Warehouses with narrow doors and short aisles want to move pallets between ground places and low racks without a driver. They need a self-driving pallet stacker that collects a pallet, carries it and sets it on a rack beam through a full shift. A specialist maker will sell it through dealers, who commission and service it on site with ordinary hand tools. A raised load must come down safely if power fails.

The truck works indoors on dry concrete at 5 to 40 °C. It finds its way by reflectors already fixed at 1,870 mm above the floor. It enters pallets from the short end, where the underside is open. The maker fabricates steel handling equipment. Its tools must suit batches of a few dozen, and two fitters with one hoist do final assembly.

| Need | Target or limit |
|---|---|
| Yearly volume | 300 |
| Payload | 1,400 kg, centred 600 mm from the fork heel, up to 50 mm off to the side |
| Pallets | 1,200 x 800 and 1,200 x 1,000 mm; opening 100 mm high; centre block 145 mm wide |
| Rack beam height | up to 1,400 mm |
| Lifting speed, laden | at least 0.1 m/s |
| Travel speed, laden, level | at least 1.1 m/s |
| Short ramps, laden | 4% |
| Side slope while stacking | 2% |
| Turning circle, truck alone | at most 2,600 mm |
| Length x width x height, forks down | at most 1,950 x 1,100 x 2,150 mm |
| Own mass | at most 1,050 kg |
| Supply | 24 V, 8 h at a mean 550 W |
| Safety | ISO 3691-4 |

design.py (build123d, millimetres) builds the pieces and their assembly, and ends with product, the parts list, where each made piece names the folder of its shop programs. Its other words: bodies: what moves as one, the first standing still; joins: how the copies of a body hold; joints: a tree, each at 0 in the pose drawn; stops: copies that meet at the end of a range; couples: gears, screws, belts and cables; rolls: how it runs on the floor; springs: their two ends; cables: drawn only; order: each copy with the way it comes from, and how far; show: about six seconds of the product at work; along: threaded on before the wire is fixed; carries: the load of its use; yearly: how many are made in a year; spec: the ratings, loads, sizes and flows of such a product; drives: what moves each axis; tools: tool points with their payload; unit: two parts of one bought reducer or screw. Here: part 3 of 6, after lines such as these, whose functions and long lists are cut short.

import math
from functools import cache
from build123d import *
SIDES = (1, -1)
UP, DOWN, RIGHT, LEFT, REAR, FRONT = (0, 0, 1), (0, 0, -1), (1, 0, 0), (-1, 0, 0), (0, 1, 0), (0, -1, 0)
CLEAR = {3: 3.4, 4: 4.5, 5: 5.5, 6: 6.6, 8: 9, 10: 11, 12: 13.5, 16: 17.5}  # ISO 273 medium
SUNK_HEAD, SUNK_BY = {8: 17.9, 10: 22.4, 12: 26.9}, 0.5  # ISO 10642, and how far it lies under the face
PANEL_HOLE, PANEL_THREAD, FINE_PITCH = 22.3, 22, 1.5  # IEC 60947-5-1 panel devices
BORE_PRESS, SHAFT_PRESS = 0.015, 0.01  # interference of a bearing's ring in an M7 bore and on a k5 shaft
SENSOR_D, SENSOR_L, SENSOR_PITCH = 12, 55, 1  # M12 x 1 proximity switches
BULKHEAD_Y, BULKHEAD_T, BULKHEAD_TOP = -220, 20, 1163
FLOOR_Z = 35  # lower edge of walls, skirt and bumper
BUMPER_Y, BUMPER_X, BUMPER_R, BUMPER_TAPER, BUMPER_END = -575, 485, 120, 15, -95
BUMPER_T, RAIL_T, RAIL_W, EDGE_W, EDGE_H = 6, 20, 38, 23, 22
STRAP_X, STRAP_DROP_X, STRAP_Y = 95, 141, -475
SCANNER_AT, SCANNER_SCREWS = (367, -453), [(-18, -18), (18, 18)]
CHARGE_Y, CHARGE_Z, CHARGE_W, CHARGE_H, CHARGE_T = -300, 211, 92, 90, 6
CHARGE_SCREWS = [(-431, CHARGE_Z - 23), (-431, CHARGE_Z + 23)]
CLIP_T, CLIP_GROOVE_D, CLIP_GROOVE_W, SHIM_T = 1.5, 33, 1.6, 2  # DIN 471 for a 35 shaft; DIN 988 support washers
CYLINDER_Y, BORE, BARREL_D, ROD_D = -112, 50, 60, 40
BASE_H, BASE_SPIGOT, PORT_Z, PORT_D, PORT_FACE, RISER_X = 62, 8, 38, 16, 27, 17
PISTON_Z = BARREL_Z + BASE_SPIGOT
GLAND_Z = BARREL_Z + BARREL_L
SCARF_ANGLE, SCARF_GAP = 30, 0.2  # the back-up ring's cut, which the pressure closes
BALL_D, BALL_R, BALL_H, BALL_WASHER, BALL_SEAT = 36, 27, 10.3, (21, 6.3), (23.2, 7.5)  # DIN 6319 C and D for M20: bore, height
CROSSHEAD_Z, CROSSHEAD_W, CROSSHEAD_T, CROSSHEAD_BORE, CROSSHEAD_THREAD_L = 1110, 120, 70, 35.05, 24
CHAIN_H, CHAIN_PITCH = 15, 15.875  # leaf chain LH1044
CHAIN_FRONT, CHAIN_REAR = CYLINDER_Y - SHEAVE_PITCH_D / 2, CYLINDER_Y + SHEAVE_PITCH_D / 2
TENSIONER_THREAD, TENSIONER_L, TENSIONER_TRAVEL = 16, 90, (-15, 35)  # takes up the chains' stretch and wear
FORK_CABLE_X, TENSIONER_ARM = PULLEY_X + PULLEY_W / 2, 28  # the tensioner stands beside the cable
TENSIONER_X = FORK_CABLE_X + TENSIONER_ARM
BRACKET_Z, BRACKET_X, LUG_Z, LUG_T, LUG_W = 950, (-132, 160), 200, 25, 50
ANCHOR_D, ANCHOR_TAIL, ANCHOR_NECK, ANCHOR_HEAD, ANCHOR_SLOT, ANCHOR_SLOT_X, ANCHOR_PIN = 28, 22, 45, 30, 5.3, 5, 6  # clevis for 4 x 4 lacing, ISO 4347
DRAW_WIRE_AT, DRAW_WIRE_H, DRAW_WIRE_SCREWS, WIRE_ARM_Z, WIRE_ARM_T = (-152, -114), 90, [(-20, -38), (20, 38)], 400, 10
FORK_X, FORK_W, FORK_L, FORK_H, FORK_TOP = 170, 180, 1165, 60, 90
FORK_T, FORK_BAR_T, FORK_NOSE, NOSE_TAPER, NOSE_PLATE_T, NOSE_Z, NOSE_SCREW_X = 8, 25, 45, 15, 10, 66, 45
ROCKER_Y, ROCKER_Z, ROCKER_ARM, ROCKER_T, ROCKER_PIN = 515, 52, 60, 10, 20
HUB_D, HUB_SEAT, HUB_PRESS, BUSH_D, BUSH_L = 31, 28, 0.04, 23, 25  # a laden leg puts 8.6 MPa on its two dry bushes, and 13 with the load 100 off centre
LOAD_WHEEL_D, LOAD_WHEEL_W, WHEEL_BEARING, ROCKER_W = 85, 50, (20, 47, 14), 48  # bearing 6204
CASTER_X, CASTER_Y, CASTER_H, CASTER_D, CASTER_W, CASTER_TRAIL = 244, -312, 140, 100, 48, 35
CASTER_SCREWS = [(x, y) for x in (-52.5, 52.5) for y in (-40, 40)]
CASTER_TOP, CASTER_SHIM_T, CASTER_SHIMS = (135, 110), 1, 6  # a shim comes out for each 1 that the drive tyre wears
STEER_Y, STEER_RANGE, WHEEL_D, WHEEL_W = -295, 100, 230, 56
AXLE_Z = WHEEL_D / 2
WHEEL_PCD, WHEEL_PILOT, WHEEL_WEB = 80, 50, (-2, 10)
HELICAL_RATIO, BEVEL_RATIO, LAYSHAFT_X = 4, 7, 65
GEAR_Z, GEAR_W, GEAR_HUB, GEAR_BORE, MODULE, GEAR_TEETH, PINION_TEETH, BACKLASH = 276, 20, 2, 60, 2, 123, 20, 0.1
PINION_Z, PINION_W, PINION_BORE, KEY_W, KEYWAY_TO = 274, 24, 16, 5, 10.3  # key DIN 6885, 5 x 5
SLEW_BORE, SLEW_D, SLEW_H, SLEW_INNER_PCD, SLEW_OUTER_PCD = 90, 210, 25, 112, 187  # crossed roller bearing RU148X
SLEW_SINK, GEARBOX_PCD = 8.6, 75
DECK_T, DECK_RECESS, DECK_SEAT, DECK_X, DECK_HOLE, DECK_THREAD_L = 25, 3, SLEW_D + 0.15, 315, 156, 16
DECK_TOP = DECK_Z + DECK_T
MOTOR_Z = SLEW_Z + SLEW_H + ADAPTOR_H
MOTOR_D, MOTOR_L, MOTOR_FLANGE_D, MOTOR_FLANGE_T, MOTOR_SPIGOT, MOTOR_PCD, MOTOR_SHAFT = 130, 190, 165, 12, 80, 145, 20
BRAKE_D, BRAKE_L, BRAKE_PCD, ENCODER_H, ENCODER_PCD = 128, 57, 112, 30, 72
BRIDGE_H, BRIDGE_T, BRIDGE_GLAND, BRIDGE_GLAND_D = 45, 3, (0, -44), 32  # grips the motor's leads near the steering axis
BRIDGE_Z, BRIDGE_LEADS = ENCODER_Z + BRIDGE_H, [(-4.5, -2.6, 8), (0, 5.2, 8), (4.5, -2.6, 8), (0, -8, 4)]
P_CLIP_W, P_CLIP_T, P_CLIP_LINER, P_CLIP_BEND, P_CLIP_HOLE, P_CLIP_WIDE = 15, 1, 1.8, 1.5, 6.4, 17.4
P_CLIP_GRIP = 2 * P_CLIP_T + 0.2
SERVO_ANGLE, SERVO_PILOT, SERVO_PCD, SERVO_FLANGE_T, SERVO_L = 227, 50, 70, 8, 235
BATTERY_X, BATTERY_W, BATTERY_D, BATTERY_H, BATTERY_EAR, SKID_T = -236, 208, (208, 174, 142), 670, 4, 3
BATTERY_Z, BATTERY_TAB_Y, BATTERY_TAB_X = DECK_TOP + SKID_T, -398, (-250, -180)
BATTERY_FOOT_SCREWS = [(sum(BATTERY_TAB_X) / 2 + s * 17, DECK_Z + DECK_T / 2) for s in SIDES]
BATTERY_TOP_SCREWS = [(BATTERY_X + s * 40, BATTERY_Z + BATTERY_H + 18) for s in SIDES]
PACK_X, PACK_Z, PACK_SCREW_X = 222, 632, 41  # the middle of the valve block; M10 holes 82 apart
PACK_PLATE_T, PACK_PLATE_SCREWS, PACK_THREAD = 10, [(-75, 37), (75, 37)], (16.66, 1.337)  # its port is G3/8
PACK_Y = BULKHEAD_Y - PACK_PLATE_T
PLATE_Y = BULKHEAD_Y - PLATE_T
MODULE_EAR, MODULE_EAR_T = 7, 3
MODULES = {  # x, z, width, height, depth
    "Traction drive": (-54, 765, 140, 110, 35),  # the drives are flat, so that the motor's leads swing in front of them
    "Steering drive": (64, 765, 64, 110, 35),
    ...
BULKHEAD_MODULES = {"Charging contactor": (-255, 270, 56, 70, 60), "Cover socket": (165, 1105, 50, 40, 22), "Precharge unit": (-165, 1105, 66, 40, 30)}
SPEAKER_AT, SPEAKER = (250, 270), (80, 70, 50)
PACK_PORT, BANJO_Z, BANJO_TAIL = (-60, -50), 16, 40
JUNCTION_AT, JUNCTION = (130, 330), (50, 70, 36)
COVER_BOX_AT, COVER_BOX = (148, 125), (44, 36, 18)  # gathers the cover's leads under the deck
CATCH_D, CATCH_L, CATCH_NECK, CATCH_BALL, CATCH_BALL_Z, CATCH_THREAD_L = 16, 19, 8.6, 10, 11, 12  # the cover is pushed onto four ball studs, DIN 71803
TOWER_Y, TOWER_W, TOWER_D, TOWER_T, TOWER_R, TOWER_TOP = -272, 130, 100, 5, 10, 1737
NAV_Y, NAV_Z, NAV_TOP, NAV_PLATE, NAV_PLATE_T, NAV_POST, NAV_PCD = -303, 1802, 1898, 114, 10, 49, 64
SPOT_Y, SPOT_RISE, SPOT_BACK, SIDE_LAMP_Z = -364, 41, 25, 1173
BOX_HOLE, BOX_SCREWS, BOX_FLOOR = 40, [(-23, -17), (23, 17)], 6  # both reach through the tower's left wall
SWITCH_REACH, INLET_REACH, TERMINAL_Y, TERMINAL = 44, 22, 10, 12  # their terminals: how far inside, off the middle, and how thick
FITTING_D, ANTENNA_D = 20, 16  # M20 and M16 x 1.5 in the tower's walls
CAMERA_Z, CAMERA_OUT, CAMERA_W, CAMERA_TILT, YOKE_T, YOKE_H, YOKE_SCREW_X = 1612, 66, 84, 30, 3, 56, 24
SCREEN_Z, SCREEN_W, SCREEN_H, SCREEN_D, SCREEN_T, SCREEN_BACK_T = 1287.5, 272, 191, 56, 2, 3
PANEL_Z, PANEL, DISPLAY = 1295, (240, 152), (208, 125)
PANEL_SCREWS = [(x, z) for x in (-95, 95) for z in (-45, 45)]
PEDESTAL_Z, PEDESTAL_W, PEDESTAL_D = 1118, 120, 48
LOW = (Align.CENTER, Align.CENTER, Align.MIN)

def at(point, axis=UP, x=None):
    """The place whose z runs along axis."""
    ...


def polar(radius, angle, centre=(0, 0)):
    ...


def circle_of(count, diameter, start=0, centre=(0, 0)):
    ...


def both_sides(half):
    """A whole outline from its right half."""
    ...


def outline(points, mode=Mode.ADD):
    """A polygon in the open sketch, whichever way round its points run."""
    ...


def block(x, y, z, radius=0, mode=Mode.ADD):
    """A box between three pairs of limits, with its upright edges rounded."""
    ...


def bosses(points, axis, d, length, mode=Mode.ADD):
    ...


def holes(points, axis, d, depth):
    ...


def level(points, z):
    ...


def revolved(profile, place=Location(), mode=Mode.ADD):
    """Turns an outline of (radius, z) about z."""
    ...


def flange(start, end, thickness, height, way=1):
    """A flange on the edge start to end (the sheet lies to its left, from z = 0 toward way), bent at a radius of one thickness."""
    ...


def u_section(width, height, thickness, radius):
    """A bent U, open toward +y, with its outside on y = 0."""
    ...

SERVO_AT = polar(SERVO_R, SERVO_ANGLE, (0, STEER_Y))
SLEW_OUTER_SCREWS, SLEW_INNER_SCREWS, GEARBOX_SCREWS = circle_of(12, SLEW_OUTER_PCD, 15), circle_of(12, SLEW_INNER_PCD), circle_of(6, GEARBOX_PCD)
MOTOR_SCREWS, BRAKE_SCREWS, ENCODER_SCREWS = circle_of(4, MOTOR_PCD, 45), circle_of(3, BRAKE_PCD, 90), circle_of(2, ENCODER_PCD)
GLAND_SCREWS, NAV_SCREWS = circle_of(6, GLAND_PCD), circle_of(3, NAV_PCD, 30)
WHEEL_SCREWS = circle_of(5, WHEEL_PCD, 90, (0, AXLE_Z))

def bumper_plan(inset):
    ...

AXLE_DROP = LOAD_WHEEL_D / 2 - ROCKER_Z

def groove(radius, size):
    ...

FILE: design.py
def make_screen_back():
    low = SCREEN_Z - SCREEN_H / 2
    with BuildPart() as back:
        with BuildSketch(Plane.XZ):
            outline(both_sides([(PEDESTAL_W / 2, PEDESTAL_Z), (PEDESTAL_W / 2, low - 46), (PEDESTAL_W / 2 + 44, low), (SCREEN_W / 2, low), (SCREEN_W / 2, low + SCREEN_H)]))
            with Locations((0, PANEL_Z)):
                Circle(14, mode=Mode.SUBTRACT)
                with Locations(*PANEL_SCREWS):
                    Circle(CLEAR[4] / 2, mode=Mode.SUBTRACT)
        extrude(amount=SCREEN_BACK_T)
    return back.part


def make_screen_housing():
    """A pan whose face lies on z = 0."""
    x, y = SCREEN_W / 2 - 2 * SCREEN_T, SCREEN_H / 2 - 2 * SCREEN_T
    with BuildPart() as housing:
        with BuildSketch():
            Rectangle(2 * x, 2 * y)
            with Locations((0, PANEL_Z - SCREEN_Z)):
                RectangleRounded(PANEL[0] - 12, PANEL[1] - 12, 3, mode=Mode.SUBTRACT)
        extrude(amount=-SCREEN_T)
        for s in SIDES:
            flange((s * x, -s * (y - 0.5)), (s * x, s * (y - 0.5)), SCREEN_T, SCREEN_D, way=-1)
            flange((s * (x - 0.5), s * y), (-s * (x - 0.5), s * y), SCREEN_T, SCREEN_D, way=-1)
    return housing.part


def make_screen_pedestal():
    with BuildPart() as pedestal:
        extrude(u_section(PEDESTAL_W, PEDESTAL_D, SCREEN_T, 2 * SCREEN_T), amount=SCREEN_Z - SCREEN_H / 2 - PEDESTAL_Z)
    return pedestal.part


# ---------------------------------------------------------------- standard parts

CAP_HEAD = {3: (5.5, 2.5), 4: (7, 3), 5: (8.5, 4), 6: (10, 5), 8: (13, 6), 10: (16, 8), 12: (18, 10)}  # ISO 4762: head, key
BUTTON_HEAD = {4: (7.6, 2.2, 2.5), 5: (9.5, 2.75, 3), 6: (10.5, 3.3, 4), 8: (14, 4.4, 5), 10: (17.5, 5.5, 6)}  # ISO 7380: head, height, key


def hexagon(flats, z, height, mode=Mode.ADD):
    with BuildSketch(mode=Mode.PRIVATE) as section:
        RegularPolygon(flats / 2, 6, major_radius=False)
    extrude(at((0, 0, z)) * section.sketch, amount=height, mode=mode)


def shank(d, length):
    return [(0, -length), (d / 2 - 0.5, -length), (d / 2, 0.5 - length), (d / 2, 0)]


@cache
def make_cap_screw(d, length):
    head, key = CAP_HEAD[d]
    with BuildPart() as screw:
        revolved([*shank(d, length), (head / 2, 0), (head / 2, 0.9 * d), (head / 2 - 0.1 * d, d), (0, d)])
        hexagon(key, d, -0.55 * d, Mode.SUBTRACT)
    return screw.part


@cache
def make_button_screw(d, length):
    head, height, key = BUTTON_HEAD[d]
    with BuildPart() as screw:
        revolved([*shank(d, length), (head / 2, 0), (head / 2, 0.15 * height), (0.4 * head, 0.6 * height), (0.22 * head, height), (0, height)])
        hexagon(key, height, -0.6 * height, Mode.SUBTRACT)
    return screw.part


@cache
def make_sunk_screw(d, length):
    head = SUNK_HEAD[d] / 2
    with BuildPart() as screw:
        revolved([*shank(d, length)[:3], (d / 2, d / 2 - head), (head, 0), (0, 0)])
        hexagon({8: 5, 10: 6, 12: 8}[d], 0, -0.38 * d, Mode.SUBTRACT)
    return screw.part


@cache
def make_set_screw(d, length):
    with BuildPart() as screw:
        revolved([*shank(d, length), (0, 0)])
        hexagon(d / 2, 0, -d / 2, Mode.SUBTRACT)
    return screw.part


@cache
def make_nut(d, flats, height):
    with BuildPart() as nut:
        hexagon(flats, 0, height)
        holes([(0, 0, 0)], UP, d, height)
    return nut.part


@cache
def make_ring(bore, outside, width):
    """Washers, shims, sleeves, bushes and seals."""
    with BuildPart() as ring:
        Cylinder(outside / 2, width, align=LOW)
        Cylinder(bore / 2, width, align=LOW, mode=Mode.SUBTRACT)
    return ring.part


def make_cable_bush(hole, bore):
    """Lines a hole in sheet; its collar lies on z = 0."""
    r, inside = hole / 2 + 0.35, bore / 2
    with BuildPart() as bush:
        revolved([(inside, -9), (r - 0.7, -9), (r, -8), (r, 0), (r + 1.5, 0), (r + 1.5, 1), (r + 1, 1.5), (inside + 0.5, 1.5), (inside, 1)])
    return bush.part


def make_guide_ring(bore, outside, width):
    with BuildPart() as ring:
        add(make_ring(bore, outside, width - 0.3))
        block((0, outside), (-1, 1), (0, width), mode=Mode.SUBTRACT)
    return ring.part


def make_back_up_ring(bore, outside, width):
    """Cut through at a slant, so that it opens over the spigot and its ends overlap in the groove."""
    with BuildPart() as ring:
        add(make_ring(bore, outside, width))
        with BuildSketch(Plane.YZ):
            with Locations((0, width / 2)):
                Rectangle(4 * width, SCARF_GAP, rotation=SCARF_ANGLE)
        extrude(amount=outside, mode=Mode.SUBTRACT)
    return ring.part


def ball_centre():
    """Of the spherical washer's face, from its flat back."""
    return BALL_WASHER[1] - math.sqrt(BALL_R ** 2 - BALL_WASHER[0] ** 2 / 4)


def make_ball_washer():
    with BuildPart() as washer:
        with BuildSketch(Plane.XZ):
            outline([(BALL_WASHER[0] / 2, 0), (BALL_D / 2, 0), (BALL_D / 2, BALL_H), (BALL_WASHER[0] / 2, BALL_H)])
            with Locations((0, ball_centre())):
                Circle(BALL_R, mode=Mode.INTERSECT)
        revolve(axis=Axis.Z)
    return washer.part


def make_ball_seat():
    """Its cone of 120 degrees lies on the spherical washer."""
    apex, slope = ball_centre() + BALL_R / math.cos(math.radians(30)), math.tan(math.radians(30))
    bore, low = BALL_SEAT[0] / 2, BALL_H - BALL_SEAT[1]
    with BuildPart() as seat:
        revolved([(bore, apex - bore * slope), ((apex - low) / slope, low), (BALL_D / 2, low), (BALL_D / 2, BALL_H), (bore, BALL_H)])
    return seat.part


def make_spring_pin(d, length):
    with BuildPart() as pin:
        add(make_ring(0.6 * d, d, length))
        chamfer(pin.edges().filter_by(GeomType.CIRCLE).sort_by(SortBy.RADIUS)[-2:], 0.5)
    return pin.part

def make_rocker_bush():
    with BuildPart() as bush:
        Cylinder(BUSH_D / 2, BUSH_L, align=LOW)
        chamfer(bush.edges().filter_by(GeomType.CIRCLE), 1, 0.36, reference=bush.faces().filter_by(GeomType.CYLINDER)[0])
        holes([(0, 0, 0)], UP, ROCKER_PIN, BUSH_L)
        block((-0.14, 0.14), (-BUSH_D, 0), (0, BUSH_L), mode=Mode.SUBTRACT)  # its joint
    return bush.part


def make_ball_stud():
    with BuildPart() as stud:
        revolved([*shank(6, CATCH_THREAD_L), (3, CATCH_BALL_Z), (0, CATCH_BALL_Z)])
        hexagon(8, 0, 3)
        with Locations((0, 0, CATCH_BALL_Z)):
            Sphere(CATCH_BALL / 2)
    return stud.part


def make_ball_catch():
    """A rubber cup whose neck snaps over the stud's ball."""
    r, neck = CATCH_D / 2 + 0.2, CATCH_NECK / 2
    with BuildPart() as catch:
        revolved([(6, 0), (r, 0), (r, CATCH_L - 1), (r - 1, CATCH_L), (0, CATCH_L), (0, CATCH_BALL_Z), (neck, CATCH_BALL_Z), (neck, 6)])
        with Locations((0, 0, CATCH_BALL_Z)):
            Sphere(CATCH_BALL / 2, mode=Mode.SUBTRACT)
    return catch.part


def clip_height(size):
    """Of the bundle's axis over the face that a P-clip stands on."""
    return size[0] / 2 + P_CLIP_LINER + P_CLIP_T


def make_p_clip_band(size):
    """The bundle runs along y above x = 0, and the screw is at +x."""
    screw_x, axis = size[1], clip_height(size)
    r, bend, upper, end = axis - P_CLIP_T / 2, P_CLIP_BEND + P_CLIP_T / 2, P_CLIP_GRIP - P_CLIP_T / 2, screw_x + P_CLIP_W / 2
    fall = math.degrees(math.asin((axis - upper - bend) / (r + bend)))
    bend_x = polar(r + bend, fall)[0]
    with BuildPart() as band:
        with BuildLine(Plane.XZ) as path:
            Line((end, P_CLIP_T / 2), (0, P_CLIP_T / 2))
            CenterArc((0, axis), r, -90, -270 - fall)
            CenterArc((bend_x, upper + bend), bend, 180 - fall, 90 + fall)
            Line((bend_x, upper), (end, upper))
        with BuildSketch(Plane(origin=(end, 0, P_CLIP_T / 2), x_dir=REAR, z_dir=LEFT)):
            Rectangle(P_CLIP_W, P_CLIP_T)
        sweep(path=path.line)
        holes([(screw_x, 0, 0)], UP, P_CLIP_HOLE, P_CLIP_GRIP + 1)
        fillet(band.edges().filter_by(Axis.Z).group_by(Axis.X)[-1], 0.4 * P_CLIP_W)
    return band.part


def make_p_clip_liner(size):
    run, arc = size[2:]
    with BuildPart() as liner:
        with BuildSketch(Plane.YZ) as section:  # a channel that grips the band's edges
            with Locations((0, (P_CLIP_T + P_CLIP_LINER - 0.8) / 2)):
                Rectangle(P_CLIP_WIDE, P_CLIP_T + P_CLIP_LINER + 0.8)
            with Locations((0, P_CLIP_T / 2)):
                Rectangle(P_CLIP_W + 0.1, P_CLIP_T + 0.1, mode=Mode.SUBTRACT)
            with Locations((0, -0.5)):
                Rectangle(P_CLIP_W - 4, 1.2, mode=Mode.SUBTRACT)
        extrude(amount=run)
        revolve(section.sketch, axis=Axis((0, 0, clip_height(size)), REAR), revolution_arc=arc)
        split(bisect_by=Plane.XY)  # the screw presses the lips flat
    return liner.part


@cache
def make_bearing_ring(bore, outside, width, outer):
    race = bore / 2 + 0.16 * (outside - bore)
    low, high = (race + 0.3, outside / 2) if outer else (bore / 2, race)
    with BuildPart() as ring:
        revolved([(low + 0.5, 0), (high - 0.5, 0), (high, 0.5), (high, width - 0.5), (high - 0.5, width), (low + 0.5, width), (low, width - 0.5), (low, 0.5)])
    return ring.part


@cache
def make_circlip(seat=CLIP_GROOVE_D, thickness=CLIP_T):
    with BuildPart() as clip:
        with BuildSketch():
            with Locations((-0.8, 0)):
                Circle(seat / 2 + 3.2)
            with Locations((seat / 2 + 2.4, 0)):
                RectangleRounded(6.4, 13, 2)
                Rectangle(10, 2, mode=Mode.SUBTRACT)
            Circle(seat / 2, mode=Mode.SUBTRACT)
        extrude(amount=thickness)
    return clip.part


def make_o_ring(bore, cord):
    with BuildPart() as ring:
        Torus((bore + cord) / 2, cord / 2)
    return ring.part


KEY_Z = (PINION_Z + 2 - DECK_TOP, PINION_Z + PINION_W - 2 - DECK_TOP)


def make_key():
    with BuildPart() as key:
        with BuildSketch(Plane.YZ.offset(PINION_BORE / 2 - 3)):
            with Locations((0, sum(KEY_Z) / 2)):
                SlotOverall(KEY_Z[1] - KEY_Z[0], KEY_W, rotation=90)
        extrude(amount=KEY_W)
    return key.part


# ---------------------------------------------------------------- bought drive unit; z = 0 is the floor, on the steering axis

WHEEL_AXIS = at((0, 0, AXLE_Z), RIGHT)
HELICAL_Z, LAYSHAFT_BEARING, OUTPUT_BEARING = (238, 255), (25, 52, 15), (35, 62, 18)  # the wheel runs on two taper rollers 32007, 52 kN each
LAYSHAFT_BEARING_Z, OUTPUT_BEARING_X, CROWN_R = (200, 218), (28, 80), (50, 70)
INPUT_R, INPUT_COLLAR_Z = LAYSHAFT_X / (1 + HELICAL_RATIO), (260, 272)
MOTOR_BEARING, MOTOR_SHIELD, ROTOR_D, CORE_Z, QUILL_Z = (MOTOR_SHAFT, 47, 14), 20, 70, (55, 145), (300, 335)


MOTOR_KEY_Z, ENCODER_SET_Z = (-48, MOTOR_L + 19), 14  # from the motor's flange, and from the encoder's foot
SHAFT_SEAT = MOTOR_SHAFT / 2 + 0.01


def make_motor_key():
    with BuildPart() as key:  # DIN 6885 A, 6 x 6 x 18
        with BuildSketch(Plane.YZ.offset(MOTOR_SHAFT / 2 - 3.5)):
            SlotOverall(18, 6, rotation=90)
        extrude(amount=6)
    return key.part


def keyway(low, high):
    block((0, MOTOR_SHAFT / 2 + 2.8), (-3.01, 3.01), (low, high), mode=Mode.SUBTRACT)


def make_gearbox_housing():
    with BuildPart() as housing:
        revolved([(0, 22), (42, 22), (42, 36), (82, 36), (85, 39), (85, 88), (45, 104), (0, 104)], WHEEL_AXIS)
        block((36, 100), (-42, 42), (AXLE_Z, 236), 14)
        bosses([(0, 0, 233)], UP, 140, GEAR_Z - 233)
        bosses([(LAYSHAFT_X, 0, 233)], UP, 118, GEAR_Z - 237)
        bosses([(0, 0, GEAR_Z)], UP, GEAR_BORE - 0.04, 14)
        revolved([(0, 22), (17.6, 22), (17.6, 28), (31, 28), (31, 46), (40, 46), (40, 42), (76, 42), (76, 84), (40, 84), (40, 80), (31, 80), (31, 98), (19, 98), (19, 100), (0, 100)], WHEEL_AXIS, Mode.SUBTRACT)
        holes([(LAYSHAFT_X, 0, AXLE_Z + 60)], UP, 30, 70)
        holes([(LAYSHAFT_X, 0, LAYSHAFT_BEARING_Z[0])], UP, LAYSHAFT_BEARING[1], 40)
        for x, r in ((0, INPUT_R), (LAYSHAFT_X, LAYSHAFT_X - INPUT_R)):
            holes([(x, 0, HELICAL_Z[0] - 1)], UP, 2 * r + 4, HELICAL_Z[1] - HELICAL_Z[0] + 2)
        holes([(0, 0, HELICAL_Z[1])], UP, 30.2, 40)
        holes([(0, 0, INPUT_COLLAR_Z[0] - 0.1)], UP, 44.2, INPUT_COLLAR_Z[1] - INPUT_COLLAR_Z[0] + 0.2)
        holes(level(GEARBOX_SCREWS, GEAR_Z), DOWN, 8, 16)
    return housing.part


def make_gearbox_input():
    with BuildPart() as quill:
        revolved([(0, HELICAL_Z[0]), (INPUT_R - 0.2, HELICAL_Z[0]), (INPUT_R - 0.2, HELICAL_Z[1] + 2), (15, HELICAL_Z[1] + 2), (15, QUILL_Z[1]),
                  (SHAFT_SEAT, QUILL_Z[1]), (SHAFT_SEAT, QUILL_Z[0]), (0, QUILL_Z[0])])
        bosses([(0, 0, INPUT_COLLAR_Z[0])], UP, 44, INPUT_COLLAR_Z[1] - INPUT_COLLAR_Z[0])
        keyway(*QUILL_Z)
    return quill.part


def make_gearbox_layshaft():
    low, high, wheel, r = AXLE_Z + CROWN_R[0], AXLE_Z + CROWN_R[1], LAYSHAFT_X - INPUT_R - 0.2, LAYSHAFT_BEARING[0] / 2
    with BuildPart() as shaft:
        revolved([(0, low), (CROWN_R[0] / BEVEL_RATIO, low), (CROWN_R[1] / BEVEL_RATIO, high), (CROWN_R[1] / BEVEL_RATIO, high + 3), (r, high + 3),
                  (r, HELICAL_Z[0]), (wheel, HELICAL_Z[0]), (wheel, HELICAL_Z[1]), (0, HELICAL_Z[1])])
    return shaft.part


def make_gearbox_output():
    r, face, pilot = OUTPUT_BEARING[0] / 2, WHEEL_WEB[1], WHEEL_PILOT / 2 - 0.02
    crown = [(radius, LAYSHAFT_X - radius / BEVEL_RATIO - 0.4) for radius in CROWN_R[::-1]]
    with BuildPart() as shaft:
        revolved([(0, 0), (pilot, 0), (pilot, face), (54, face), (54, 21), (r, 21), (r, 47), (CROWN_R[1], 47), *crown, (CROWN_R[0] - 4, 52), (r, 52), (r, 98), (0, 98)], WHEEL_AXIS)
        holes([(face, y, z) for y, z in WHEEL_SCREWS], RIGHT, 10, 11)
    return shaft.part


def make_drive_wheel():
    w, rim = WHEEL_W / 2, WHEEL_D / 2 - 20
    with BuildPart() as wheel:
        revolved([(WHEEL_PILOT / 2, WHEEL_WEB[0]), (rim - 16, WHEEL_WEB[0]), (rim - 10, -w), (rim, -w), (rim, w), (rim - 10, w), (rim - 16, WHEEL_WEB[1]), (WHEEL_PILOT / 2, WHEEL_WEB[1])], WHEEL_AXIS)
        holes([(WHEEL_WEB[0], y, z) for y, z in WHEEL_SCREWS], RIGHT, CLEAR[10], WHEEL_WEB[1] - WHEEL_WEB[0])
    return wheel.part


def make_tyre(d, width, bore):
    with BuildPart() as tyre:
        Cylinder(d / 2, width)
        fillet(tyre.edges().filter_by(GeomType.CIRCLE), 3)
        Cylinder(bore / 2, width, mode=Mode.SUBTRACT)
    return tyre.part


def make_traction_motor():
    r, seat, top = MOTOR_D / 2, MOTOR_BEARING[1] / 2, MOTOR_L - MOTOR_SHIELD
    with BuildPart() as motor:
        revolved([(11, -4), (MOTOR_SPIGOT / 2 - 0.02, -4), (MOTOR_SPIGOT / 2 - 0.02, 0), (MOTOR_FLANGE_D / 2, 0), (MOTOR_FLANGE_D / 2, MOTOR_FLANGE_T), (r, MOTOR_FLANGE_T), (r, MOTOR_L), (11, MOTOR_L),
                  (11, top + MOTOR_BEARING[2]), (seat, top + MOTOR_BEARING[2]), (seat, top), (r - 6, top), (r - 6, MOTOR_SHIELD), (seat, MOTOR_SHIELD), (seat, MOTOR_SHIELD - MOTOR_BEARING[2]), (11, MOTOR_SHIELD - MOTOR_BEARING[2])])
        block((-28, 28), (-r - 24, 5 - r), (MOTOR_L - 70, MOTOR_L - 15), 4)  # terminal box
        bosses([(x, -r - 13, MOTOR_L - 15) for x in (-18, 0, 18)], UP, 14, 8)
        holes(level(MOTOR_SCREWS, 0), UP, CLEAR[8], MOTOR_FLANGE_T)
        holes(level(BRAKE_SCREWS, MOTOR_L), DOWN, 6, 16)
    return motor.part


def make_traction_stator():
    gap, r = ROTOR_D / 2 + 0.6, MOTOR_D / 2 - 6
    with BuildPart() as stator:
        revolved([(gap, CORE_Z[0]), (gap + 3, CORE_Z[0] - 20), (r - 6, CORE_Z[0] - 20), (r, CORE_Z[0]), (r, CORE_Z[1]), (r - 6, CORE_Z[1] + 20), (gap + 3, CORE_Z[1] + 20), (gap, CORE_Z[1])])
    return stator.part


def make_traction_rotor():
    r, low, high, top = MOTOR_SHAFT / 2, QUILL_Z[0] + 2 - MOTOR_Z, MOTOR_L + BRAKE_L + ENCODER_H - 8, MOTOR_L - MOTOR_SHIELD
    with BuildPart() as rotor:
        revolved([(0, low), (r - 1, low), (r, low + 1), (r, MOTOR_SHIELD), (13, MOTOR_SHIELD), (13, CORE_Z[0]), (ROTOR_D / 2, CORE_Z[0]), (ROTOR_D / 2, CORE_Z[1]), (13, CORE_Z[1]), (13, top), (r, top), (r, high - 1), (r - 1, high), (0, high)])
        add([Pos(0, 0, z) * make_motor_key() for z in MOTOR_KEY_Z], mode=Mode.SUBTRACT)
    return rotor.part


def make_traction_brake():
    with BuildPart() as brake:
        revolved([(17.5, 0), (BRAKE_D / 2, 0), (BRAKE_D / 2, BRAKE_L - 1), (BRAKE_D / 2 - 1, BRAKE_L), (17.5, BRAKE_L), (17.5, 18.2), (51, 18.2), (51, 8.8), (17.5, 8.8)])
        holes(level(BRAKE_SCREWS, 0), UP, CLEAR[6], BRAKE_L)
        holes(level(ENCODER_SCREWS, BRAKE_L), DOWN, 4, 10)
        with BuildSketch(Plane.XY.offset(BRAKE_L)):  # heads of the release screws
            with Locations(*[polar(53, angle) for angle in (30, 150)]):
                RegularPolygon(5, 6, major_radius=False)
        extrude(amount=4)
    return brake.part


def make_brake_disc():
    with BuildPart() as disc:
        revolved([(SHAFT_SEAT, 9), (50, 9), (50, 18), (17, 18), (17, 29), (SHAFT_SEAT, 29)])
        keyway(9, 29)
    return disc.part


def make_encoder_hub():
    with BuildPart() as hub:
        revolved([(SHAFT_SEAT, 1), (15, 1), (15, ENCODER_H - 9), (SHAFT_SEAT, ENCODER_H - 9)])
        holes([(0, 0, ENCODER_SET_Z)], FRONT, 4, 15)
    return hub.part


def make_traction_encoder():
    with BuildPart() as encoder:
        revolved([(15.2, 0), (ENCODER_PCD / 2 + 6, 0), (ENCODER_PCD / 2 + 6, 3), (29, 3), (29, ENCODER_H), (0, ENCODER_H), (0, ENCODER_H - 5), (15.2, ENCODER_H - 5)])
        holes(level(ENCODER_SCREWS, 0), UP, CLEAR[4], 3)
        holes([(0, 0, ENCODER_SET_Z)], FRONT, 5, 30)  # for the hub's set screw
        bosses([(0, 0, ENCODER_H)], UP, 12, 10)  # M12 plug
    return encoder.part


def make_slewing_ring(outer):
    race = (SLEW_BORE + SLEW_D) / 4
    with BuildPart() as ring:
        if outer:
            revolved([(race + 0.2, 0), (SLEW_D / 2 - 1, 0), (SLEW_D / 2 - 0.02, 1), (SLEW_D / 2 - 0.02, SLEW_H - 1), (SLEW_D / 2 - 1, SLEW_H), (race + 0.2, SLEW_H), (race + 0.2, 17), (race + 4.7, SLEW_H / 2), (race + 0.2, 8)])
            holes(level(SLEW_OUTER_SCREWS, 0), UP, CLEAR[8], SLEW_H)
            holes(level(SLEW_OUTER_SCREWS, 0), UP, 14, SLEW_SINK)
        else:
            revolved([(SLEW_BORE / 2, 0), (race, 0), (race, 8), (race + 4.5, SLEW_H / 2), (race, 17), (race, SLEW_H), (SLEW_BORE / 2, SLEW_H)])
            holes(level(SLEW_INNER_SCREWS, 0), UP, 8, SLEW_H)
    return ring.part


SERVO_NOSE = PINION_Z + PINION_W + 4 - DECK_TOP


def make_steering_gear_motor():
    with BuildPart() as motor:
        revolved([(0, SERVO_NOSE + 30), (10.05, SERVO_NOSE + 30), (10.05, SERVO_NOSE), (SERVO_PILOT / 2 - 1, SERVO_NOSE), (SERVO_PILOT / 2 - 0.02, SERVO_NOSE + 1), (SERVO_PILOT / 2 - 0.02, 0), (29, 0),
                  (29, 85), (26, 85), (26, 92), (29, 92), (29, SERVO_L - 32), (26, SERVO_L - 30), (26, SERVO_L), (0, SERVO_L)])
        block((-31, 31), (-31, 31), (0, SERVO_FLANGE_T), 5)
        holes(level(circle_of(4, SERVO_PCD, 45), 0), UP, CLEAR[5], SERVO_FLANGE_T)
        bosses([(0, y, SERVO_L) for y in (-12, 12)], UP, 15, 10)  # power and encoder plugs
    return motor.part


def make_steering_output_shaft():
    r, low, shoulder = PINION_BORE / 2 - 0.01, PINION_Z + 0.5 - DECK_TOP, PINION_Z + PINION_W - DECK_TOP
    with BuildPart() as shaft:
        revolved([(0, low), (r - 0.5, low), (r, low + 0.5), (r, shoulder), (10, shoulder), (10, SERVO_NOSE + 29.9), (0, SERVO_NOSE + 29.9)])
        add(make_key(), mode=Mode.SUBTRACT)
        holes([(0, 0, low)], UP, 6, 16)
    return shaft.part


# ---------------------------------------------------------------- bought wheels

def make_load_wheel_core():
    seat, w = (WHEEL_BEARING[1] - BORE_PRESS) / 2, LOAD_WHEEL_W / 2
    half = [(seat - 3, w - WHEEL_BEARING[2]), (seat, w - WHEEL_BEARING[2]), (seat, w), (LOAD_WHEEL_D / 2 - 10, w)]
    with BuildPart() as core:
        revolved([*half, *((r, -z) for r, z in reversed(half))])
    return core.part


CASTER_AXLE = (0, CASTER_TRAIL, CASTER_D / 2 - CASTER_H)


def make_caster_top():
    with BuildPart() as top:
        block(*((-size / 2, size / 2) for size in CASTER_TOP), (-6, 0), 8)
        revolved([(0, -6), (34, -6), (34, -15.9), (10, -15.9), (10, -24.1), (16, -24.1), (16, -28), (0, -28)])
        holes(level(CASTER_SCREWS, 0), DOWN, CLEAR[8], 6)
    return top.part


CASTER_PIVOT, CASTER_SPRING, CASTER_CROWN, CASTER_SEAT = (0, -30, -72), (44, 20), -24, -67
CASTER_COIL, CASTER_GUIDE_D, CASTER_PAD = (12.5, 25), 12, 13  # a spring's bore and outside, its guide pin, and half its seat
CASTER_ARM_X = (CASTER_W / 2 + 0.3, CASTER_W / 2 + 6.3)
CASTER_SPRINGS, CASTER_SWING = [(s * CASTER_SPRING[0], CASTER_SPRING[1]) for s in SIDES], 2.6  # the arm meets the guide pins after 3 of wheel travel
CASTER_BUMP = (CASTER_SPRING[1] + CASTER_GUIDE_D / 2 - CASTER_PIVOT[1]) * math.tan(math.radians(CASTER_SWING))
CASTER_BAR = ([-s * (CASTER_SPRING[0] + CASTER_PAD) for s in SIDES], [CASTER_SPRING[1] - s * CASTER_PAD for s in SIDES])


def make_caster_fork():
    inside = CASTER_ARM_X[1] + 0.2
    with BuildPart() as fork:
        with BuildSketch(Plane.YZ):
            outline([(-44, -16), (-12, -16), (CASTER_PIVOT[1] + 13, CASTER_PIVOT[2]), (CASTER_PIVOT[1] - 13, CASTER_PIVOT[2])])
            with Locations(CASTER_PIVOT[1:]):
                Circle(14)
        extrude(amount=inside + 6, both=True)
        block((-inside, inside), (-CASTER_D, CASTER_D), (-CASTER_H, CASTER_CROWN), mode=Mode.SUBTRACT)
        bosses([(0, 0, CASTER_CROWN)], UP, 68, 8)
        block(*CASTER_BAR, (CASTER_CROWN, -16), 6)
        bosses(level(CASTER_SPRINGS, CASTER_CROWN), DOWN, CASTER_GUIDE_D, CASTER_CROWN - CASTER_SEAT - CASTER_BUMP)
        holes([(0, 0, CASTER_CROWN)], UP, 20.1, 8)
        bosses([(-inside, *CASTER_PIVOT[1:])], RIGHT, 14, 2 * inside)
    return fork.part


def make_caster_arm():
    """Swings on the fork's pin, and presses on a spring at each side of the wheel."""
    with BuildPart() as arm:
        with BuildSketch(Plane.YZ):
            outline([(CASTER_PIVOT[1], CASTER_PIVOT[2] + 10), (CASTER_SPRING[1] + CASTER_PAD, CASTER_SEAT), (CASTER_TRAIL + 8, CASTER_AXLE[2]), (CASTER_TRAIL, CASTER_AXLE[2] - 12), (CASTER_PIVOT[1], CASTER_PIVOT[2] - 12)])
            with Locations(CASTER_PIVOT[1:], CASTER_AXLE[1:]):
                Circle(14)
        extrude(amount=CASTER_ARM_X[1], both=True)
        block(*CASTER_BAR, (CASTER_SEAT - 10, CASTER_SEAT), 6)
        block((-CASTER_ARM_X[0], CASTER_ARM_X[0]), (-CASTER_D, CASTER_D), (-CASTER_H, 0), mode=Mode.SUBTRACT)
        bosses([(-CASTER_ARM_X[1] - 4, *CASTER_AXLE[1:])], RIGHT, 15, 2 * CASTER_ARM_X[1] + 8)
        holes([(-CASTER_W, *CASTER_PIVOT[1:])], RIGHT, 14.1, 2 * CASTER_W)
    return arm.part


# ---------------------------------------------------------------- bought hydraulics and chains

def make_power_pack():
    """The origin is the middle of the valve block's back."""
    with BuildPart() as pack:
        block((-60, 60), (-130, 0), (-19, 19), 3)
        revolved([(0, 19), (57, 19), (57, 181), (49, 189), (0, 189)], Location((0, -72, 0)))  # motor
        block((60, 109), (-110, -34), (55, 110), 4)  # the motor's speed controller
        block((50, 70), (-87, -57), (65, 100))
        bosses([(84, y, 110) for y in (-84, -60)], UP, 8, 14)
        bosses([(60, -95, 0)], RIGHT, 34, 50)  # proportional lowering valve
        bosses([(60, -50, 0)], RIGHT, 30, 50)  # holding valve
        bosses([(0, -130, 0)], FRONT, 22, 8)  # relief valve
        revolved([(0, 0), (7, 0), (7, 8), (13, 8), (13, 17), (12, 18), (0, 18)], at((-36, -130, 0), FRONT))  # knob of the hand lowering valve
        holes([(s * PACK_SCREW_X, 0, 0) for s in SIDES], FRONT, 10, 18)
        holes([(*PACK_PORT, 0)], RIGHT, PACK_THREAD[0], 14)
    return pack.part


def make_oil_tank():
    with BuildPart() as tank:
        block((-120, 120), (-139, -4), (-257, -30))
        fillet(tank.edges(), 18)
        bosses([(0, -72, -31)], UP, 110, 12)
        bosses([(-92, -112, -31)], UP, 26, 10)  # filler cap
        with BuildSketch(Plane.XZ.offset(139)):
            with Locations((-48, -145), (48, -145)):
                RectangleRounded(45, 130, 10)
        extrude(amount=-4, mode=Mode.SUBTRACT)
    return tank.part


FITTING_L = 32


def make_hose_fitting():
    with BuildPart() as fitting:
        revolved([*shank(PORT_D, 12), (11, 0), (11, 4), (10, 4), (10, FITTING_L), (0, FITTING_L)])
        hexagon(22, 4, 9)
        holes([(0, 0, -12)], UP, 7, FITTING_L + 12)
    return fitting.part


def make_breather():
    with BuildPart() as breather:
        revolved([*shank(5, 4.5), (3.5, 0), (3.5, 7), (2, 8.5), (0, 8.5)])
        hexagon(8, 0, 3)
        holes([(0, 0, -4.5)], UP, 2.5, 11)
    return breather.part


def make_cable_gland():
    """Its insert has a hole for each lead."""
    with BuildPart() as gland:
        revolved([*shank(BRIDGE_GLAND_D, 12), (16, 8), (18, 8), (18, 17), (14, 22), (0, 22)])
        hexagon(36, 0, 5)
        for x, y, d in BRIDGE_LEADS:
            holes([(x, y, -12)], UP, d, 34)
    return gland.part


PLUNGER_COLLAR = (20, 24)


def make_cable_tensioner():
    low, high = (z + travel for z, travel in zip(PLUNGER_COLLAR, TENSIONER_TRAVEL))
    with BuildPart() as tensioner:
        revolved([*shank(TENSIONER_THREAD, 18), (10, 0), (10, TENSIONER_L - 1), (9, TENSIONER_L), (0, TENSIONER_L)])
        hexagon(21, 0, 10)
        revolved([(0, -18), (4, -18), (4, low), (8, low), (8, high), (5.1, high), (5.1, TENSIONER_L), (0, TENSIONER_L)], mode=Mode.SUBTRACT)
    return tensioner.part


PLUNGER_TOP = TENSIONER_L - TENSIONER_TRAVEL[0] + 16


def make_tensioner_plunger():
    """Its arm ends in a clamp that takes the cable from the side."""
    (low, high), arm, end = PLUNGER_COLLAR, (PLUNGER_TOP - 14, PLUNGER_TOP), -TENSIONER_ARM - 10
    with BuildPart() as plunger:
        revolved([(0, low), (7.9, low), (7.9, high), (5, high), (5, PLUNGER_TOP), (0, PLUNGER_TOP)])
        block((end, 8), (-8, 8), arm, 3)
        holes([(-TENSIONER_ARM, 0, arm[0])], UP, 6, arm[1] - arm[0])
        block((end, -TENSIONER_ARM), (-2.5, 2.5), arm, mode=Mode.SUBTRACT)
    return plunger.part


def make_banjo_fitting():
    with BuildPart() as fitting:
        revolved([*shank(PACK_THREAD[0], 12), (11, 0), (11, 4), (14, 6), (14, 2 * BANJO_Z - 6), (0, 2 * BANJO_Z - 6)])
        hexagon(22, 2 * BANJO_Z - 6, 8)
        bosses([(0, 0, BANJO_Z)], RIGHT, 18, BANJO_TAIL)
        holes([(0, 0, -12)], UP, 7, BANJO_Z + 15)
        holes([(0, 0, BANJO_Z)], RIGHT, 6, BANJO_TAIL)
    return fitting.part


def make_chain_end():
    """The last three links of a leaf chain, from the anchor's pin up."""
    with BuildPart() as links:
        for k in range(3):
            for x, width in ((0, 5.4), (9, 3.4), (-9, 3.4)) if k == 1 else ((ANCHOR_SLOT_X, 4.8), (-ANCHOR_SLOT_X, 4.8)):
                with BuildSketch(Plane.YZ.offset(x)):
                    with Locations((0, (k + 0.5) * CHAIN_PITCH + (k == 1) * 2)):
                        SlotCenterToCenter(CHAIN_PITCH, CHAIN_H - (k == 1), rotation=90)
                extrude(amount=width / 2, both=True)
        holes([(-ANCHOR_D, 0, 0)], RIGHT, ANCHOR_PIN, 2 * ANCHOR_D)
    return links.part


PIN_GRIP = ANCHOR_D + 0.2


def make_chain_pin():
    """z = 0 lies under its head."""
    r = ANCHOR_PIN / 2 - 0.03
    with BuildPart() as pin:
        revolved([(0, -PIN_GRIP - 3), (r - 0.4, -PIN_GRIP - 3), (r, -PIN_GRIP - 2.6), *groove(r, (5, -PIN_GRIP - 0.74, 0.74)), (r, 0), (4.5, 0), (4.5, 2), (0, 2)])
    return pin.part


def make_e_clip():
    with BuildPart() as clip:  # DIN 6799, size 5
        add(make_ring(5, 11, 0.7))
        block((0, 6), (-2.05, 2.05), (0, 0.7), mode=Mode.SUBTRACT)
    return clip.part


# ---------------------------------------------------------------- bought supply and controls

BATTERY_PLUGS = [(-145, BATTERY_H - 51), (-120, BATTERY_H - 51), (-145, BATTERY_H - 90)]  # plus, minus, CAN


def make_battery():
    """The origin is under the middle of its back. Its front follows the cover; unscrewed, it slides straight out on its skids."""
    w, tab = BATTERY_W / 2, BATTERY_TAB_Y - BULKHEAD_Y
    with BuildPart() as battery:
        with BuildSketch() as plan:
            outline([(-w, 0), (-w, -BATTERY_D[2]), (24 - w, -BATTERY_D[1]), (w, -BATTERY_D[0]), (w, 0)])
            fillet(plan.vertices(), 4)
        extrude(amount=BATTERY_H)
        with BuildSketch(Plane.YZ):
            outline([(-BATTERY_D[0], BATTERY_H - 66), (22 - BATTERY_D[0], BATTERY_H), (-BATTERY_D[0], BATTERY_H)])
        extrude(amount=w, both=True, mode=Mode.SUBTRACT)
        with BuildSketch(Plane.YZ):  # handle and lifting eye
            with Locations((-88, BATTERY_H)):
                RectangleRounded(116, 76, 16)
                RectangleRounded(96, 56, 6, mode=Mode.SUBTRACT)
        extrude(amount=8, both=True)
        block([x - BATTERY_X for x in BATTERY_TAB_X], (tab - BATTERY_EAR, tab), (-DECK_T, 0))
        block((-55, 55), (-BATTERY_EAR, 0), (BATTERY_H - 1, BATTERY_H + 30))
        for points, y in ((BATTERY_FOOT_SCREWS, tab), (BATTERY_TOP_SCREWS, 0)):
            holes([(x - BATTERY_X, y, z - BATTERY_Z) for x, z in points], FRONT, CLEAR[8], BATTERY_EAR)
        bosses([(w, y, z) for y, z in BATTERY_PLUGS], RIGHT, 18, 10)
        for s in SIDES:  # HDPE skids
            block((s * 62 - 12, s * 62 + 12), (-165, -5), (-SKID_T, 0), 5)
    return battery.part


SOCKET_H, SOCKET_PITCH = 6, 16


def module_sockets(width, height):
    """Where the plugs sit on a module's face: a row along its upper and its lower edge."""
    count = int((width - 2) // SOCKET_PITCH)
    return [((k - (count - 1) / 2) * SOCKET_PITCH, s * (height / 2 - 11)) for s in SIDES for k in range(count)]


def make_module(width, height, depth, fins=False):
    """A cased unit with two mounting ears and its sockets."""
    ear = height / 2 + MODULE_EAR
    with BuildPart() as module:
        block((-width / 2, width / 2), (-height / 2, height / 2), (0, depth), 3)
        block((-8, 8), (-ear - 6, ear + 6), (0, MODULE_EAR_T), 4)
        holes([(0, s * ear, 0) for s in SIDES], UP, CLEAR[5], MODULE_EAR_T)
        if fins:
            with Locations((0, 0, depth)), GridLocations(9, 0, int(width // 9) - 1, 1):
                Box(5, height - 44, 16, mode=Mode.SUBTRACT)
        bosses(level(module_sockets(width, height), depth), UP, 13, SOCKET_H)
    return module.part


def make_speaker():
    ear = SPEAKER[1] / 2 + MODULE_EAR
    with BuildPart() as speaker:
        block((-SPEAKER[0] / 2, SPEAKER[0] / 2), (-SPEAKER[1] / 2, SPEAKER[1] / 2), (0, SPEAKER[2]), 10)
        block((-8, 8), (-ear - 6, ear + 6), (0, MODULE_EAR_T), 4)
        holes([(0, s * ear, 0) for s in SIDES], UP, CLEAR[5], MODULE_EAR_T)
        revolved([(0, SPEAKER[2] - 14), (10, SPEAKER[2] - 14), (30, SPEAKER[2]), (0, SPEAKER[2])], mode=Mode.SUBTRACT)
    return speaker.part


def make_junction_box():
    width, height, depth = JUNCTION
    with BuildPart() as box:
        block((-width / 2, width / 2), (-height / 2, height / 2), (0, depth), 5)
        block((-8, 8), (-height / 2 - MODULE_EAR - 6, height / 2 + MODULE_EAR + 6), (0, MODULE_EAR_T), 4)
        holes([(0, s * (height / 2 + MODULE_EAR), 0) for s in SIDES], UP, CLEAR[5], MODULE_EAR_T)
    return box.part


def make_cover_box():
    width, height, depth = COVER_BOX
    with BuildPart() as box:
        block((-width / 2, width / 2), (-height / 2, height / 2), (0, depth), 4)
    return box.part


def make_charging_block():
    with BuildPart() as insulator:
        block((-18, 45), (0, 110), (-38, 38), 4)
        bosses([(31, 30, -38)], DOWN, 20, 14)  # dock sensor
        holes([(0, 0, z - CHARGE_Z) for _, z in CHARGE_SCREWS], REAR, 8, 16)
        add([Pos(0, 0, s * 18) * make_charging_contact() for s in SIDES], mode=Mode.SUBTRACT)
    return insulator.part


def make_charging_contact():
    with BuildPart() as contact:
        block((-21, -15), (10, 100), (-11, 11))
    return contact.part


def make_touch_edge():
    with BuildPart() as edge:
        extrude(bumper_plan(0), amount=EDGE_H, dir=UP)
        fillet([e for e in edge.edges() if e.bounding_box().size.Z < 1 and e.bounding_box().min.Y < BUMPER_END - 1], 7)
        extrude(bumper_plan(EDGE_W), amount=EDGE_H, dir=UP, mode=Mode.SUBTRACT)
        block((-BUMPER_X, BUMPER_X), (BUMPER_END - 20, 0), (0, EDGE_H), mode=Mode.SUBTRACT)
    return edge.part


def make_earthing_strap():
    drop = STRAP_DROP_X - STRAP_X
    with BuildPart() as strap:
        block((-12, drop + 1), (-10, 10), (-2, 0))
        block((drop - 1, drop + 1), (-10, 10), (-FLOOR_Z, 0))
        holes([(0, 0, 0)], DOWN, CLEAR[8], 2)
    return strap.part


# ---------------------------------------------------------------- bought sensors, lamps and buttons

def make_safety_scanner():
    """It hangs head down from z = 0."""
    with BuildPart() as scanner:
        with BuildSketch():
            RectangleRounded(78, 78, 20, rotation=45)
        extrude(amount=-45)
        revolved([(0, -45), (43, -45), (43, -48), (37, -69), (0, -69)])
        holes(level(SCANNER_SCREWS, 0), DOWN, 5, 10)
    return scanner.part


def make_scanner_ring():
    with BuildPart() as ring:
        revolved([(0, -69), (44, -69), (44, -81), (40, -85), (0, -85)])
    return ring.part


def make_navigation_scanner():
    top = NAV_TOP - NAV_Z
    with BuildPart() as scanner:
        revolved([(0, 0), (46, 0), (47.5, 12), (47.5, 26), (34, 46), (31, 48), (31, top - 5), (27, top - 1), (0, top)])
        holes(level(NAV_SCREWS, 0), UP, 5, 10)
        bosses([(0, 0, 0)], DOWN, 14, 14)  # M12 plug
    return scanner.part


def make_depth_camera():
    with BuildPart() as camera:
        block((-CAMERA_W / 2, CAMERA_W / 2), (-26, 20), (-15, 15), 6)
        block((-24, 24), (-50, -20), (-15, 13), 8)
        bosses([(0, 20, 2)], REAR, 13, 16)  # M12 plug
        holes([(x, -3, 15) for x in (-26, 0, 26)], DOWN, 15, 2)  # lenses
        for s in SIDES:
            holes([(s * CAMERA_W / 2, 0, 0)], (-s, 0, 0), 6, 12)
    return camera.part


def make_overhead_sensor():
    with BuildPart() as sensor:
        revolved([(0, 0), (18, 0), (18, 5), (15, 8), (15, 16), (19, 16), (19, 38), (0, 38)])
        block((0, 48), (-17, 17), (16, 38), 6)
        holes([(0, 0, 0)], UP, 6, 10)
    return sensor.part


def lamp_face(x):
    with BuildSketch(Plane.YZ.offset(x)) as face:
        with Locations((0, SPOT_RISE)):
            RectangleRounded(57, 45, 19)
    return face.sketch


def make_warning_lamp():
    """It stands on its stud and shines toward +x."""
    with BuildPart() as lamp:
        extrude(lamp_face(-19), amount=32, dir=RIGHT)
        chamfer(lamp.edges().group_by(Axis.X)[0], 7)
        revolved([*shank(6, 14), (6, 0), (8, 24), (0, 24)])
        bosses([(0, 0, SPOT_RISE)], LEFT, 14, SPOT_BACK)
    return lamp.part


def make_warning_lens():
    with BuildPart() as lens:
        extrude(lamp_face(13), amount=12, dir=RIGHT)
        fillet(lens.edges().group_by(Axis.X)[-1], 5)
    return lens.part

def make_dome_lamp():
    with BuildPart() as lamp:
        revolved([*shank(FITTING_D, 14), (22, 0), (22, 11), (0, 11)])
        with BuildSketch(Plane.XZ):
            with Locations((0, 11)):
                Circle(22)
                Rectangle(22, 22, align=(Align.MIN, Align.MIN), mode=Mode.INTERSECT)
        revolve(axis=Axis.Z)
    return lamp.part


def make_antenna():
    with BuildPart() as antenna:
        with BuildLine(Plane.XZ) as path:
            FilletPolyline((0, 2), (0, 33), (71, 33), radius=7)
        with BuildSketch(Plane.XY.offset(2)):
            Circle(4)
        sweep(path=path.line)
        revolved([*shank(ANTENNA_D, 12), (14, 0), (14, 4), (0, 4)])
    return antenna.part


def tower_box(length, height, reach):
    """A case on the tower's wall, with x upward. Its neck passes the wall, and ends in two terminals."""
    block((-length / 2, length / 2), (-25, 25), (0, height), 5)
    bosses([(0, 0, 0)], DOWN, BOX_HOLE - 0.5, reach - TERMINAL)
    for s in SIDES:
        block((-TERMINAL / 2, TERMINAL / 2), (s * TERMINAL_Y - TERMINAL / 2, s * TERMINAL_Y + TERMINAL / 2), (-reach - 8, TERMINAL - reach), 2)
    holes(level(BOX_SCREWS, 0), UP, CLEAR[5], height)
    holes(level(BOX_SCREWS, BOX_FLOOR), UP, 9.5, height)


def make_master_switch():
    with BuildPart() as switch:
        tower_box(60, 29, SWITCH_REACH)
    return switch.part


def make_charging_socket():
    with BuildPart() as socket:
        tower_box(70, 30, INLET_REACH)
        revolved([(0, 30), (21, 30), (21, 32), (20, 33), (0, 33)])
    return socket.part


def make_switch_knob():
    with BuildPart() as knob:
        revolved([(0, 29), (11, 29), (11, 34), (13.5, 35), (13.5, 43), (12, 45), (0, 45)])
    return knob.part


def make_socket(thread, head, height):
    with BuildPart() as socket:
        revolved([*shank(thread, 20), (head / 2, 0), (head / 2, height - 1), (head / 2 - 1, height), (head / 2 - 4, height), (head / 2 - 4, height - 2), (0, height - 2)])
    return socket.part


def make_touch_panel():
    with BuildPart() as panel:
        block((7 - PANEL[0] / 2, PANEL[0] / 2 - 7), (7 - PANEL[1] / 2, PANEL[1] / 2 - 7), (0, SCREEN_D + 0.5), 4)
        block((-PANEL[0] / 2, PANEL[0] / 2), (-PANEL[1] / 2, PANEL[1] / 2), (SCREEN_D + 0.5, SCREEN_D + 5), 4)
        chamfer(panel.edges().group_by(Axis.Z)[-1], 2)
        block((-DISPLAY[0] / 2 - 1, DISPLAY[0] / 2 + 1), (-DISPLAY[1] / 2 - 1, DISPLAY[1] / 2 + 1), (SCREEN_D + 3, SCREEN_D + 5), mode=Mode.SUBTRACT)
        holes(level(PANEL_SCREWS, 0), UP, 4, 10)
    return panel.part


def make_display():
    with BuildPart() as display:
        block((-DISPLAY[0] / 2, DISPLAY[0] / 2), (-DISPLAY[1] / 2, DISPLAY[1] / 2), (SCREEN_D + 3, SCREEN_D + 4.5))
    return display.part


BARREL = 42  # of the panel devices, with their contacts


def make_stop_button():
    with BuildPart() as body:
        revolved([*shank(PANEL_THREAD, BARREL), (24, 0), (24, 2), (15, 4), (0, 4)])
    return body.part


def make_stop_head():
    with BuildPart() as head:
        revolved([(0, 4), (14, 4), (14, 20), (18, 24), (18, 31), (15, 34), (0, 35)])
    return head.part


def make_push_button():
    with BuildPart() as button:
        revolved([*shank(PANEL_THREAD, BARREL), (14.5, 0), (14.5, 7), (13.5, 9), (0, 9)])
    return button.part


def make_button_cap():
    with BuildPart() as cap:
        revolved([(0, 9), (12.5, 9), (12.5, 14), (11, 15.5), (0, 16)])
    return cap.part


def make_selector():
    with BuildPart() as selector:
        revolved([*shank(PANEL_THREAD, BARREL), (14.5, 0), (14.5, 9), (12, 12), (0, 12)])
        block((-4, 4), (-13, 13), (11, 24), 3)
    return selector.part


def make_proximity_switch():
    """Its face lies on z = 0."""
    with BuildPart() as switch:
        Cylinder(SENSOR_D / 2, SENSOR_L, align=LOW)
        chamfer(switch.edges().filter_by(GeomType.CIRCLE), 0.6)
    return switch.part


def make_draw_wire_encoder():
    with BuildPart() as encoder:
        block((-29, 29), (-46, 46), (0, 4), 5)
        block((-29, 29), (-28, 28), (4, DRAW_WIRE_H - 15), 8)
        bosses([(0, 0, DRAW_WIRE_H - 15)], UP, 12, 15)
        holes(level(DRAW_WIRE_SCREWS, 0), UP, CLEAR[5], 4)
    return encoder.part


def make_wire_end():
    with BuildPart() as end:
        revolved([*shank(6, 9), (5, 0), (5, 8), (2, 14), (0, 14)])
    return end.part


def make_fork_nose():
    """At its root it stands a little proud of the steel, so that its taper leads a pallet's block past the fork's end."""
    root = FORK_W / 2 + 0.5
    with BuildPart() as nose:
        with BuildSketch(Plane.XY.offset(-14)) as plan:
            outline(both_sides([(root, 0), (root - FORK_NOSE * math.tan(math.radians(NOSE_TAPER)), FORK_NOSE)]))
            fillet(plan.vertices().group_by(Axis.Y)[-1], 12)
        extrude(amount=FORK_TOP - NOSE_Z + 14)
        holes([(s * NOSE_SCREW_X, 0, 0) for s in SIDES], REAR, 5, 13)
        holes([(x, FORK_NOSE, 4) for x in (-9, 9)], FRONT, 12, 2)  # sender and receiver
    return nose.part


# ---------------------------------------------------------------- places

def tower_side(side, z):
    return at((side * TOWER_W / 2, TOWER_Y, z), (side, 0, 0), UP)


def on_plate(name):
    x, z = {**MODULES, **BULKHEAD_MODULES}[name][:2]
    return at((x, PLATE_Y if name in MODULES else BULKHEAD_Y, z), FRONT)


STEER, CYLINDER, NAV = Location((0, STEER_Y, 0)), Location((0, CYLINDER_Y, 0)), Location((0, NAV_Y, 0))
MOTOR, SERVO, PACK = STEER * Pos(0, 0, MOTOR_Z), at((*SERVO_AT, DECK_TOP)), Location((PACK_X, PACK_Y, PACK_Z))
PACK_PLATE = at((PACK_X, BULKHEAD_Y, PACK_Z), FRONT)
PINION = SERVO * Rot(0, 0, SERVO_ANGLE + 180 + (SERVO_ANGLE * GEAR_TEETH - 180) / PINION_TEETH)  # a tooth meets a gap
GLAND, PISTON = CYLINDER * Pos(0, 0, GLAND_Z), CYLINDER * Pos(0, 0, PISTON_Z)
BALL, TENSIONER = CYLINDER * Pos(0, 0, CROSSHEAD_Z - BALL_H), at((TENSIONER_X, CHAIN_FRONT, BRACKET_Z + LUG_T))
BRIDGE, BATTERY = STEER * Pos(0, 0, BRIDGE_Z), Location((BATTERY_X, BULKHEAD_Y, BATTERY_Z))
CHARGER = Location((CHARGE_SCREWS[0][0], CHARGE_Y, CHARGE_Z))
ROCKERS = [Location((s * FORK_X, ROCKER_Y, ROCKER_Z)) for s in SIDES]
LOAD_WHEELS = [p * at((0, s * ROCKER_ARM, AXLE_DROP), RIGHT) for p in ROCKERS for s in SIDES]
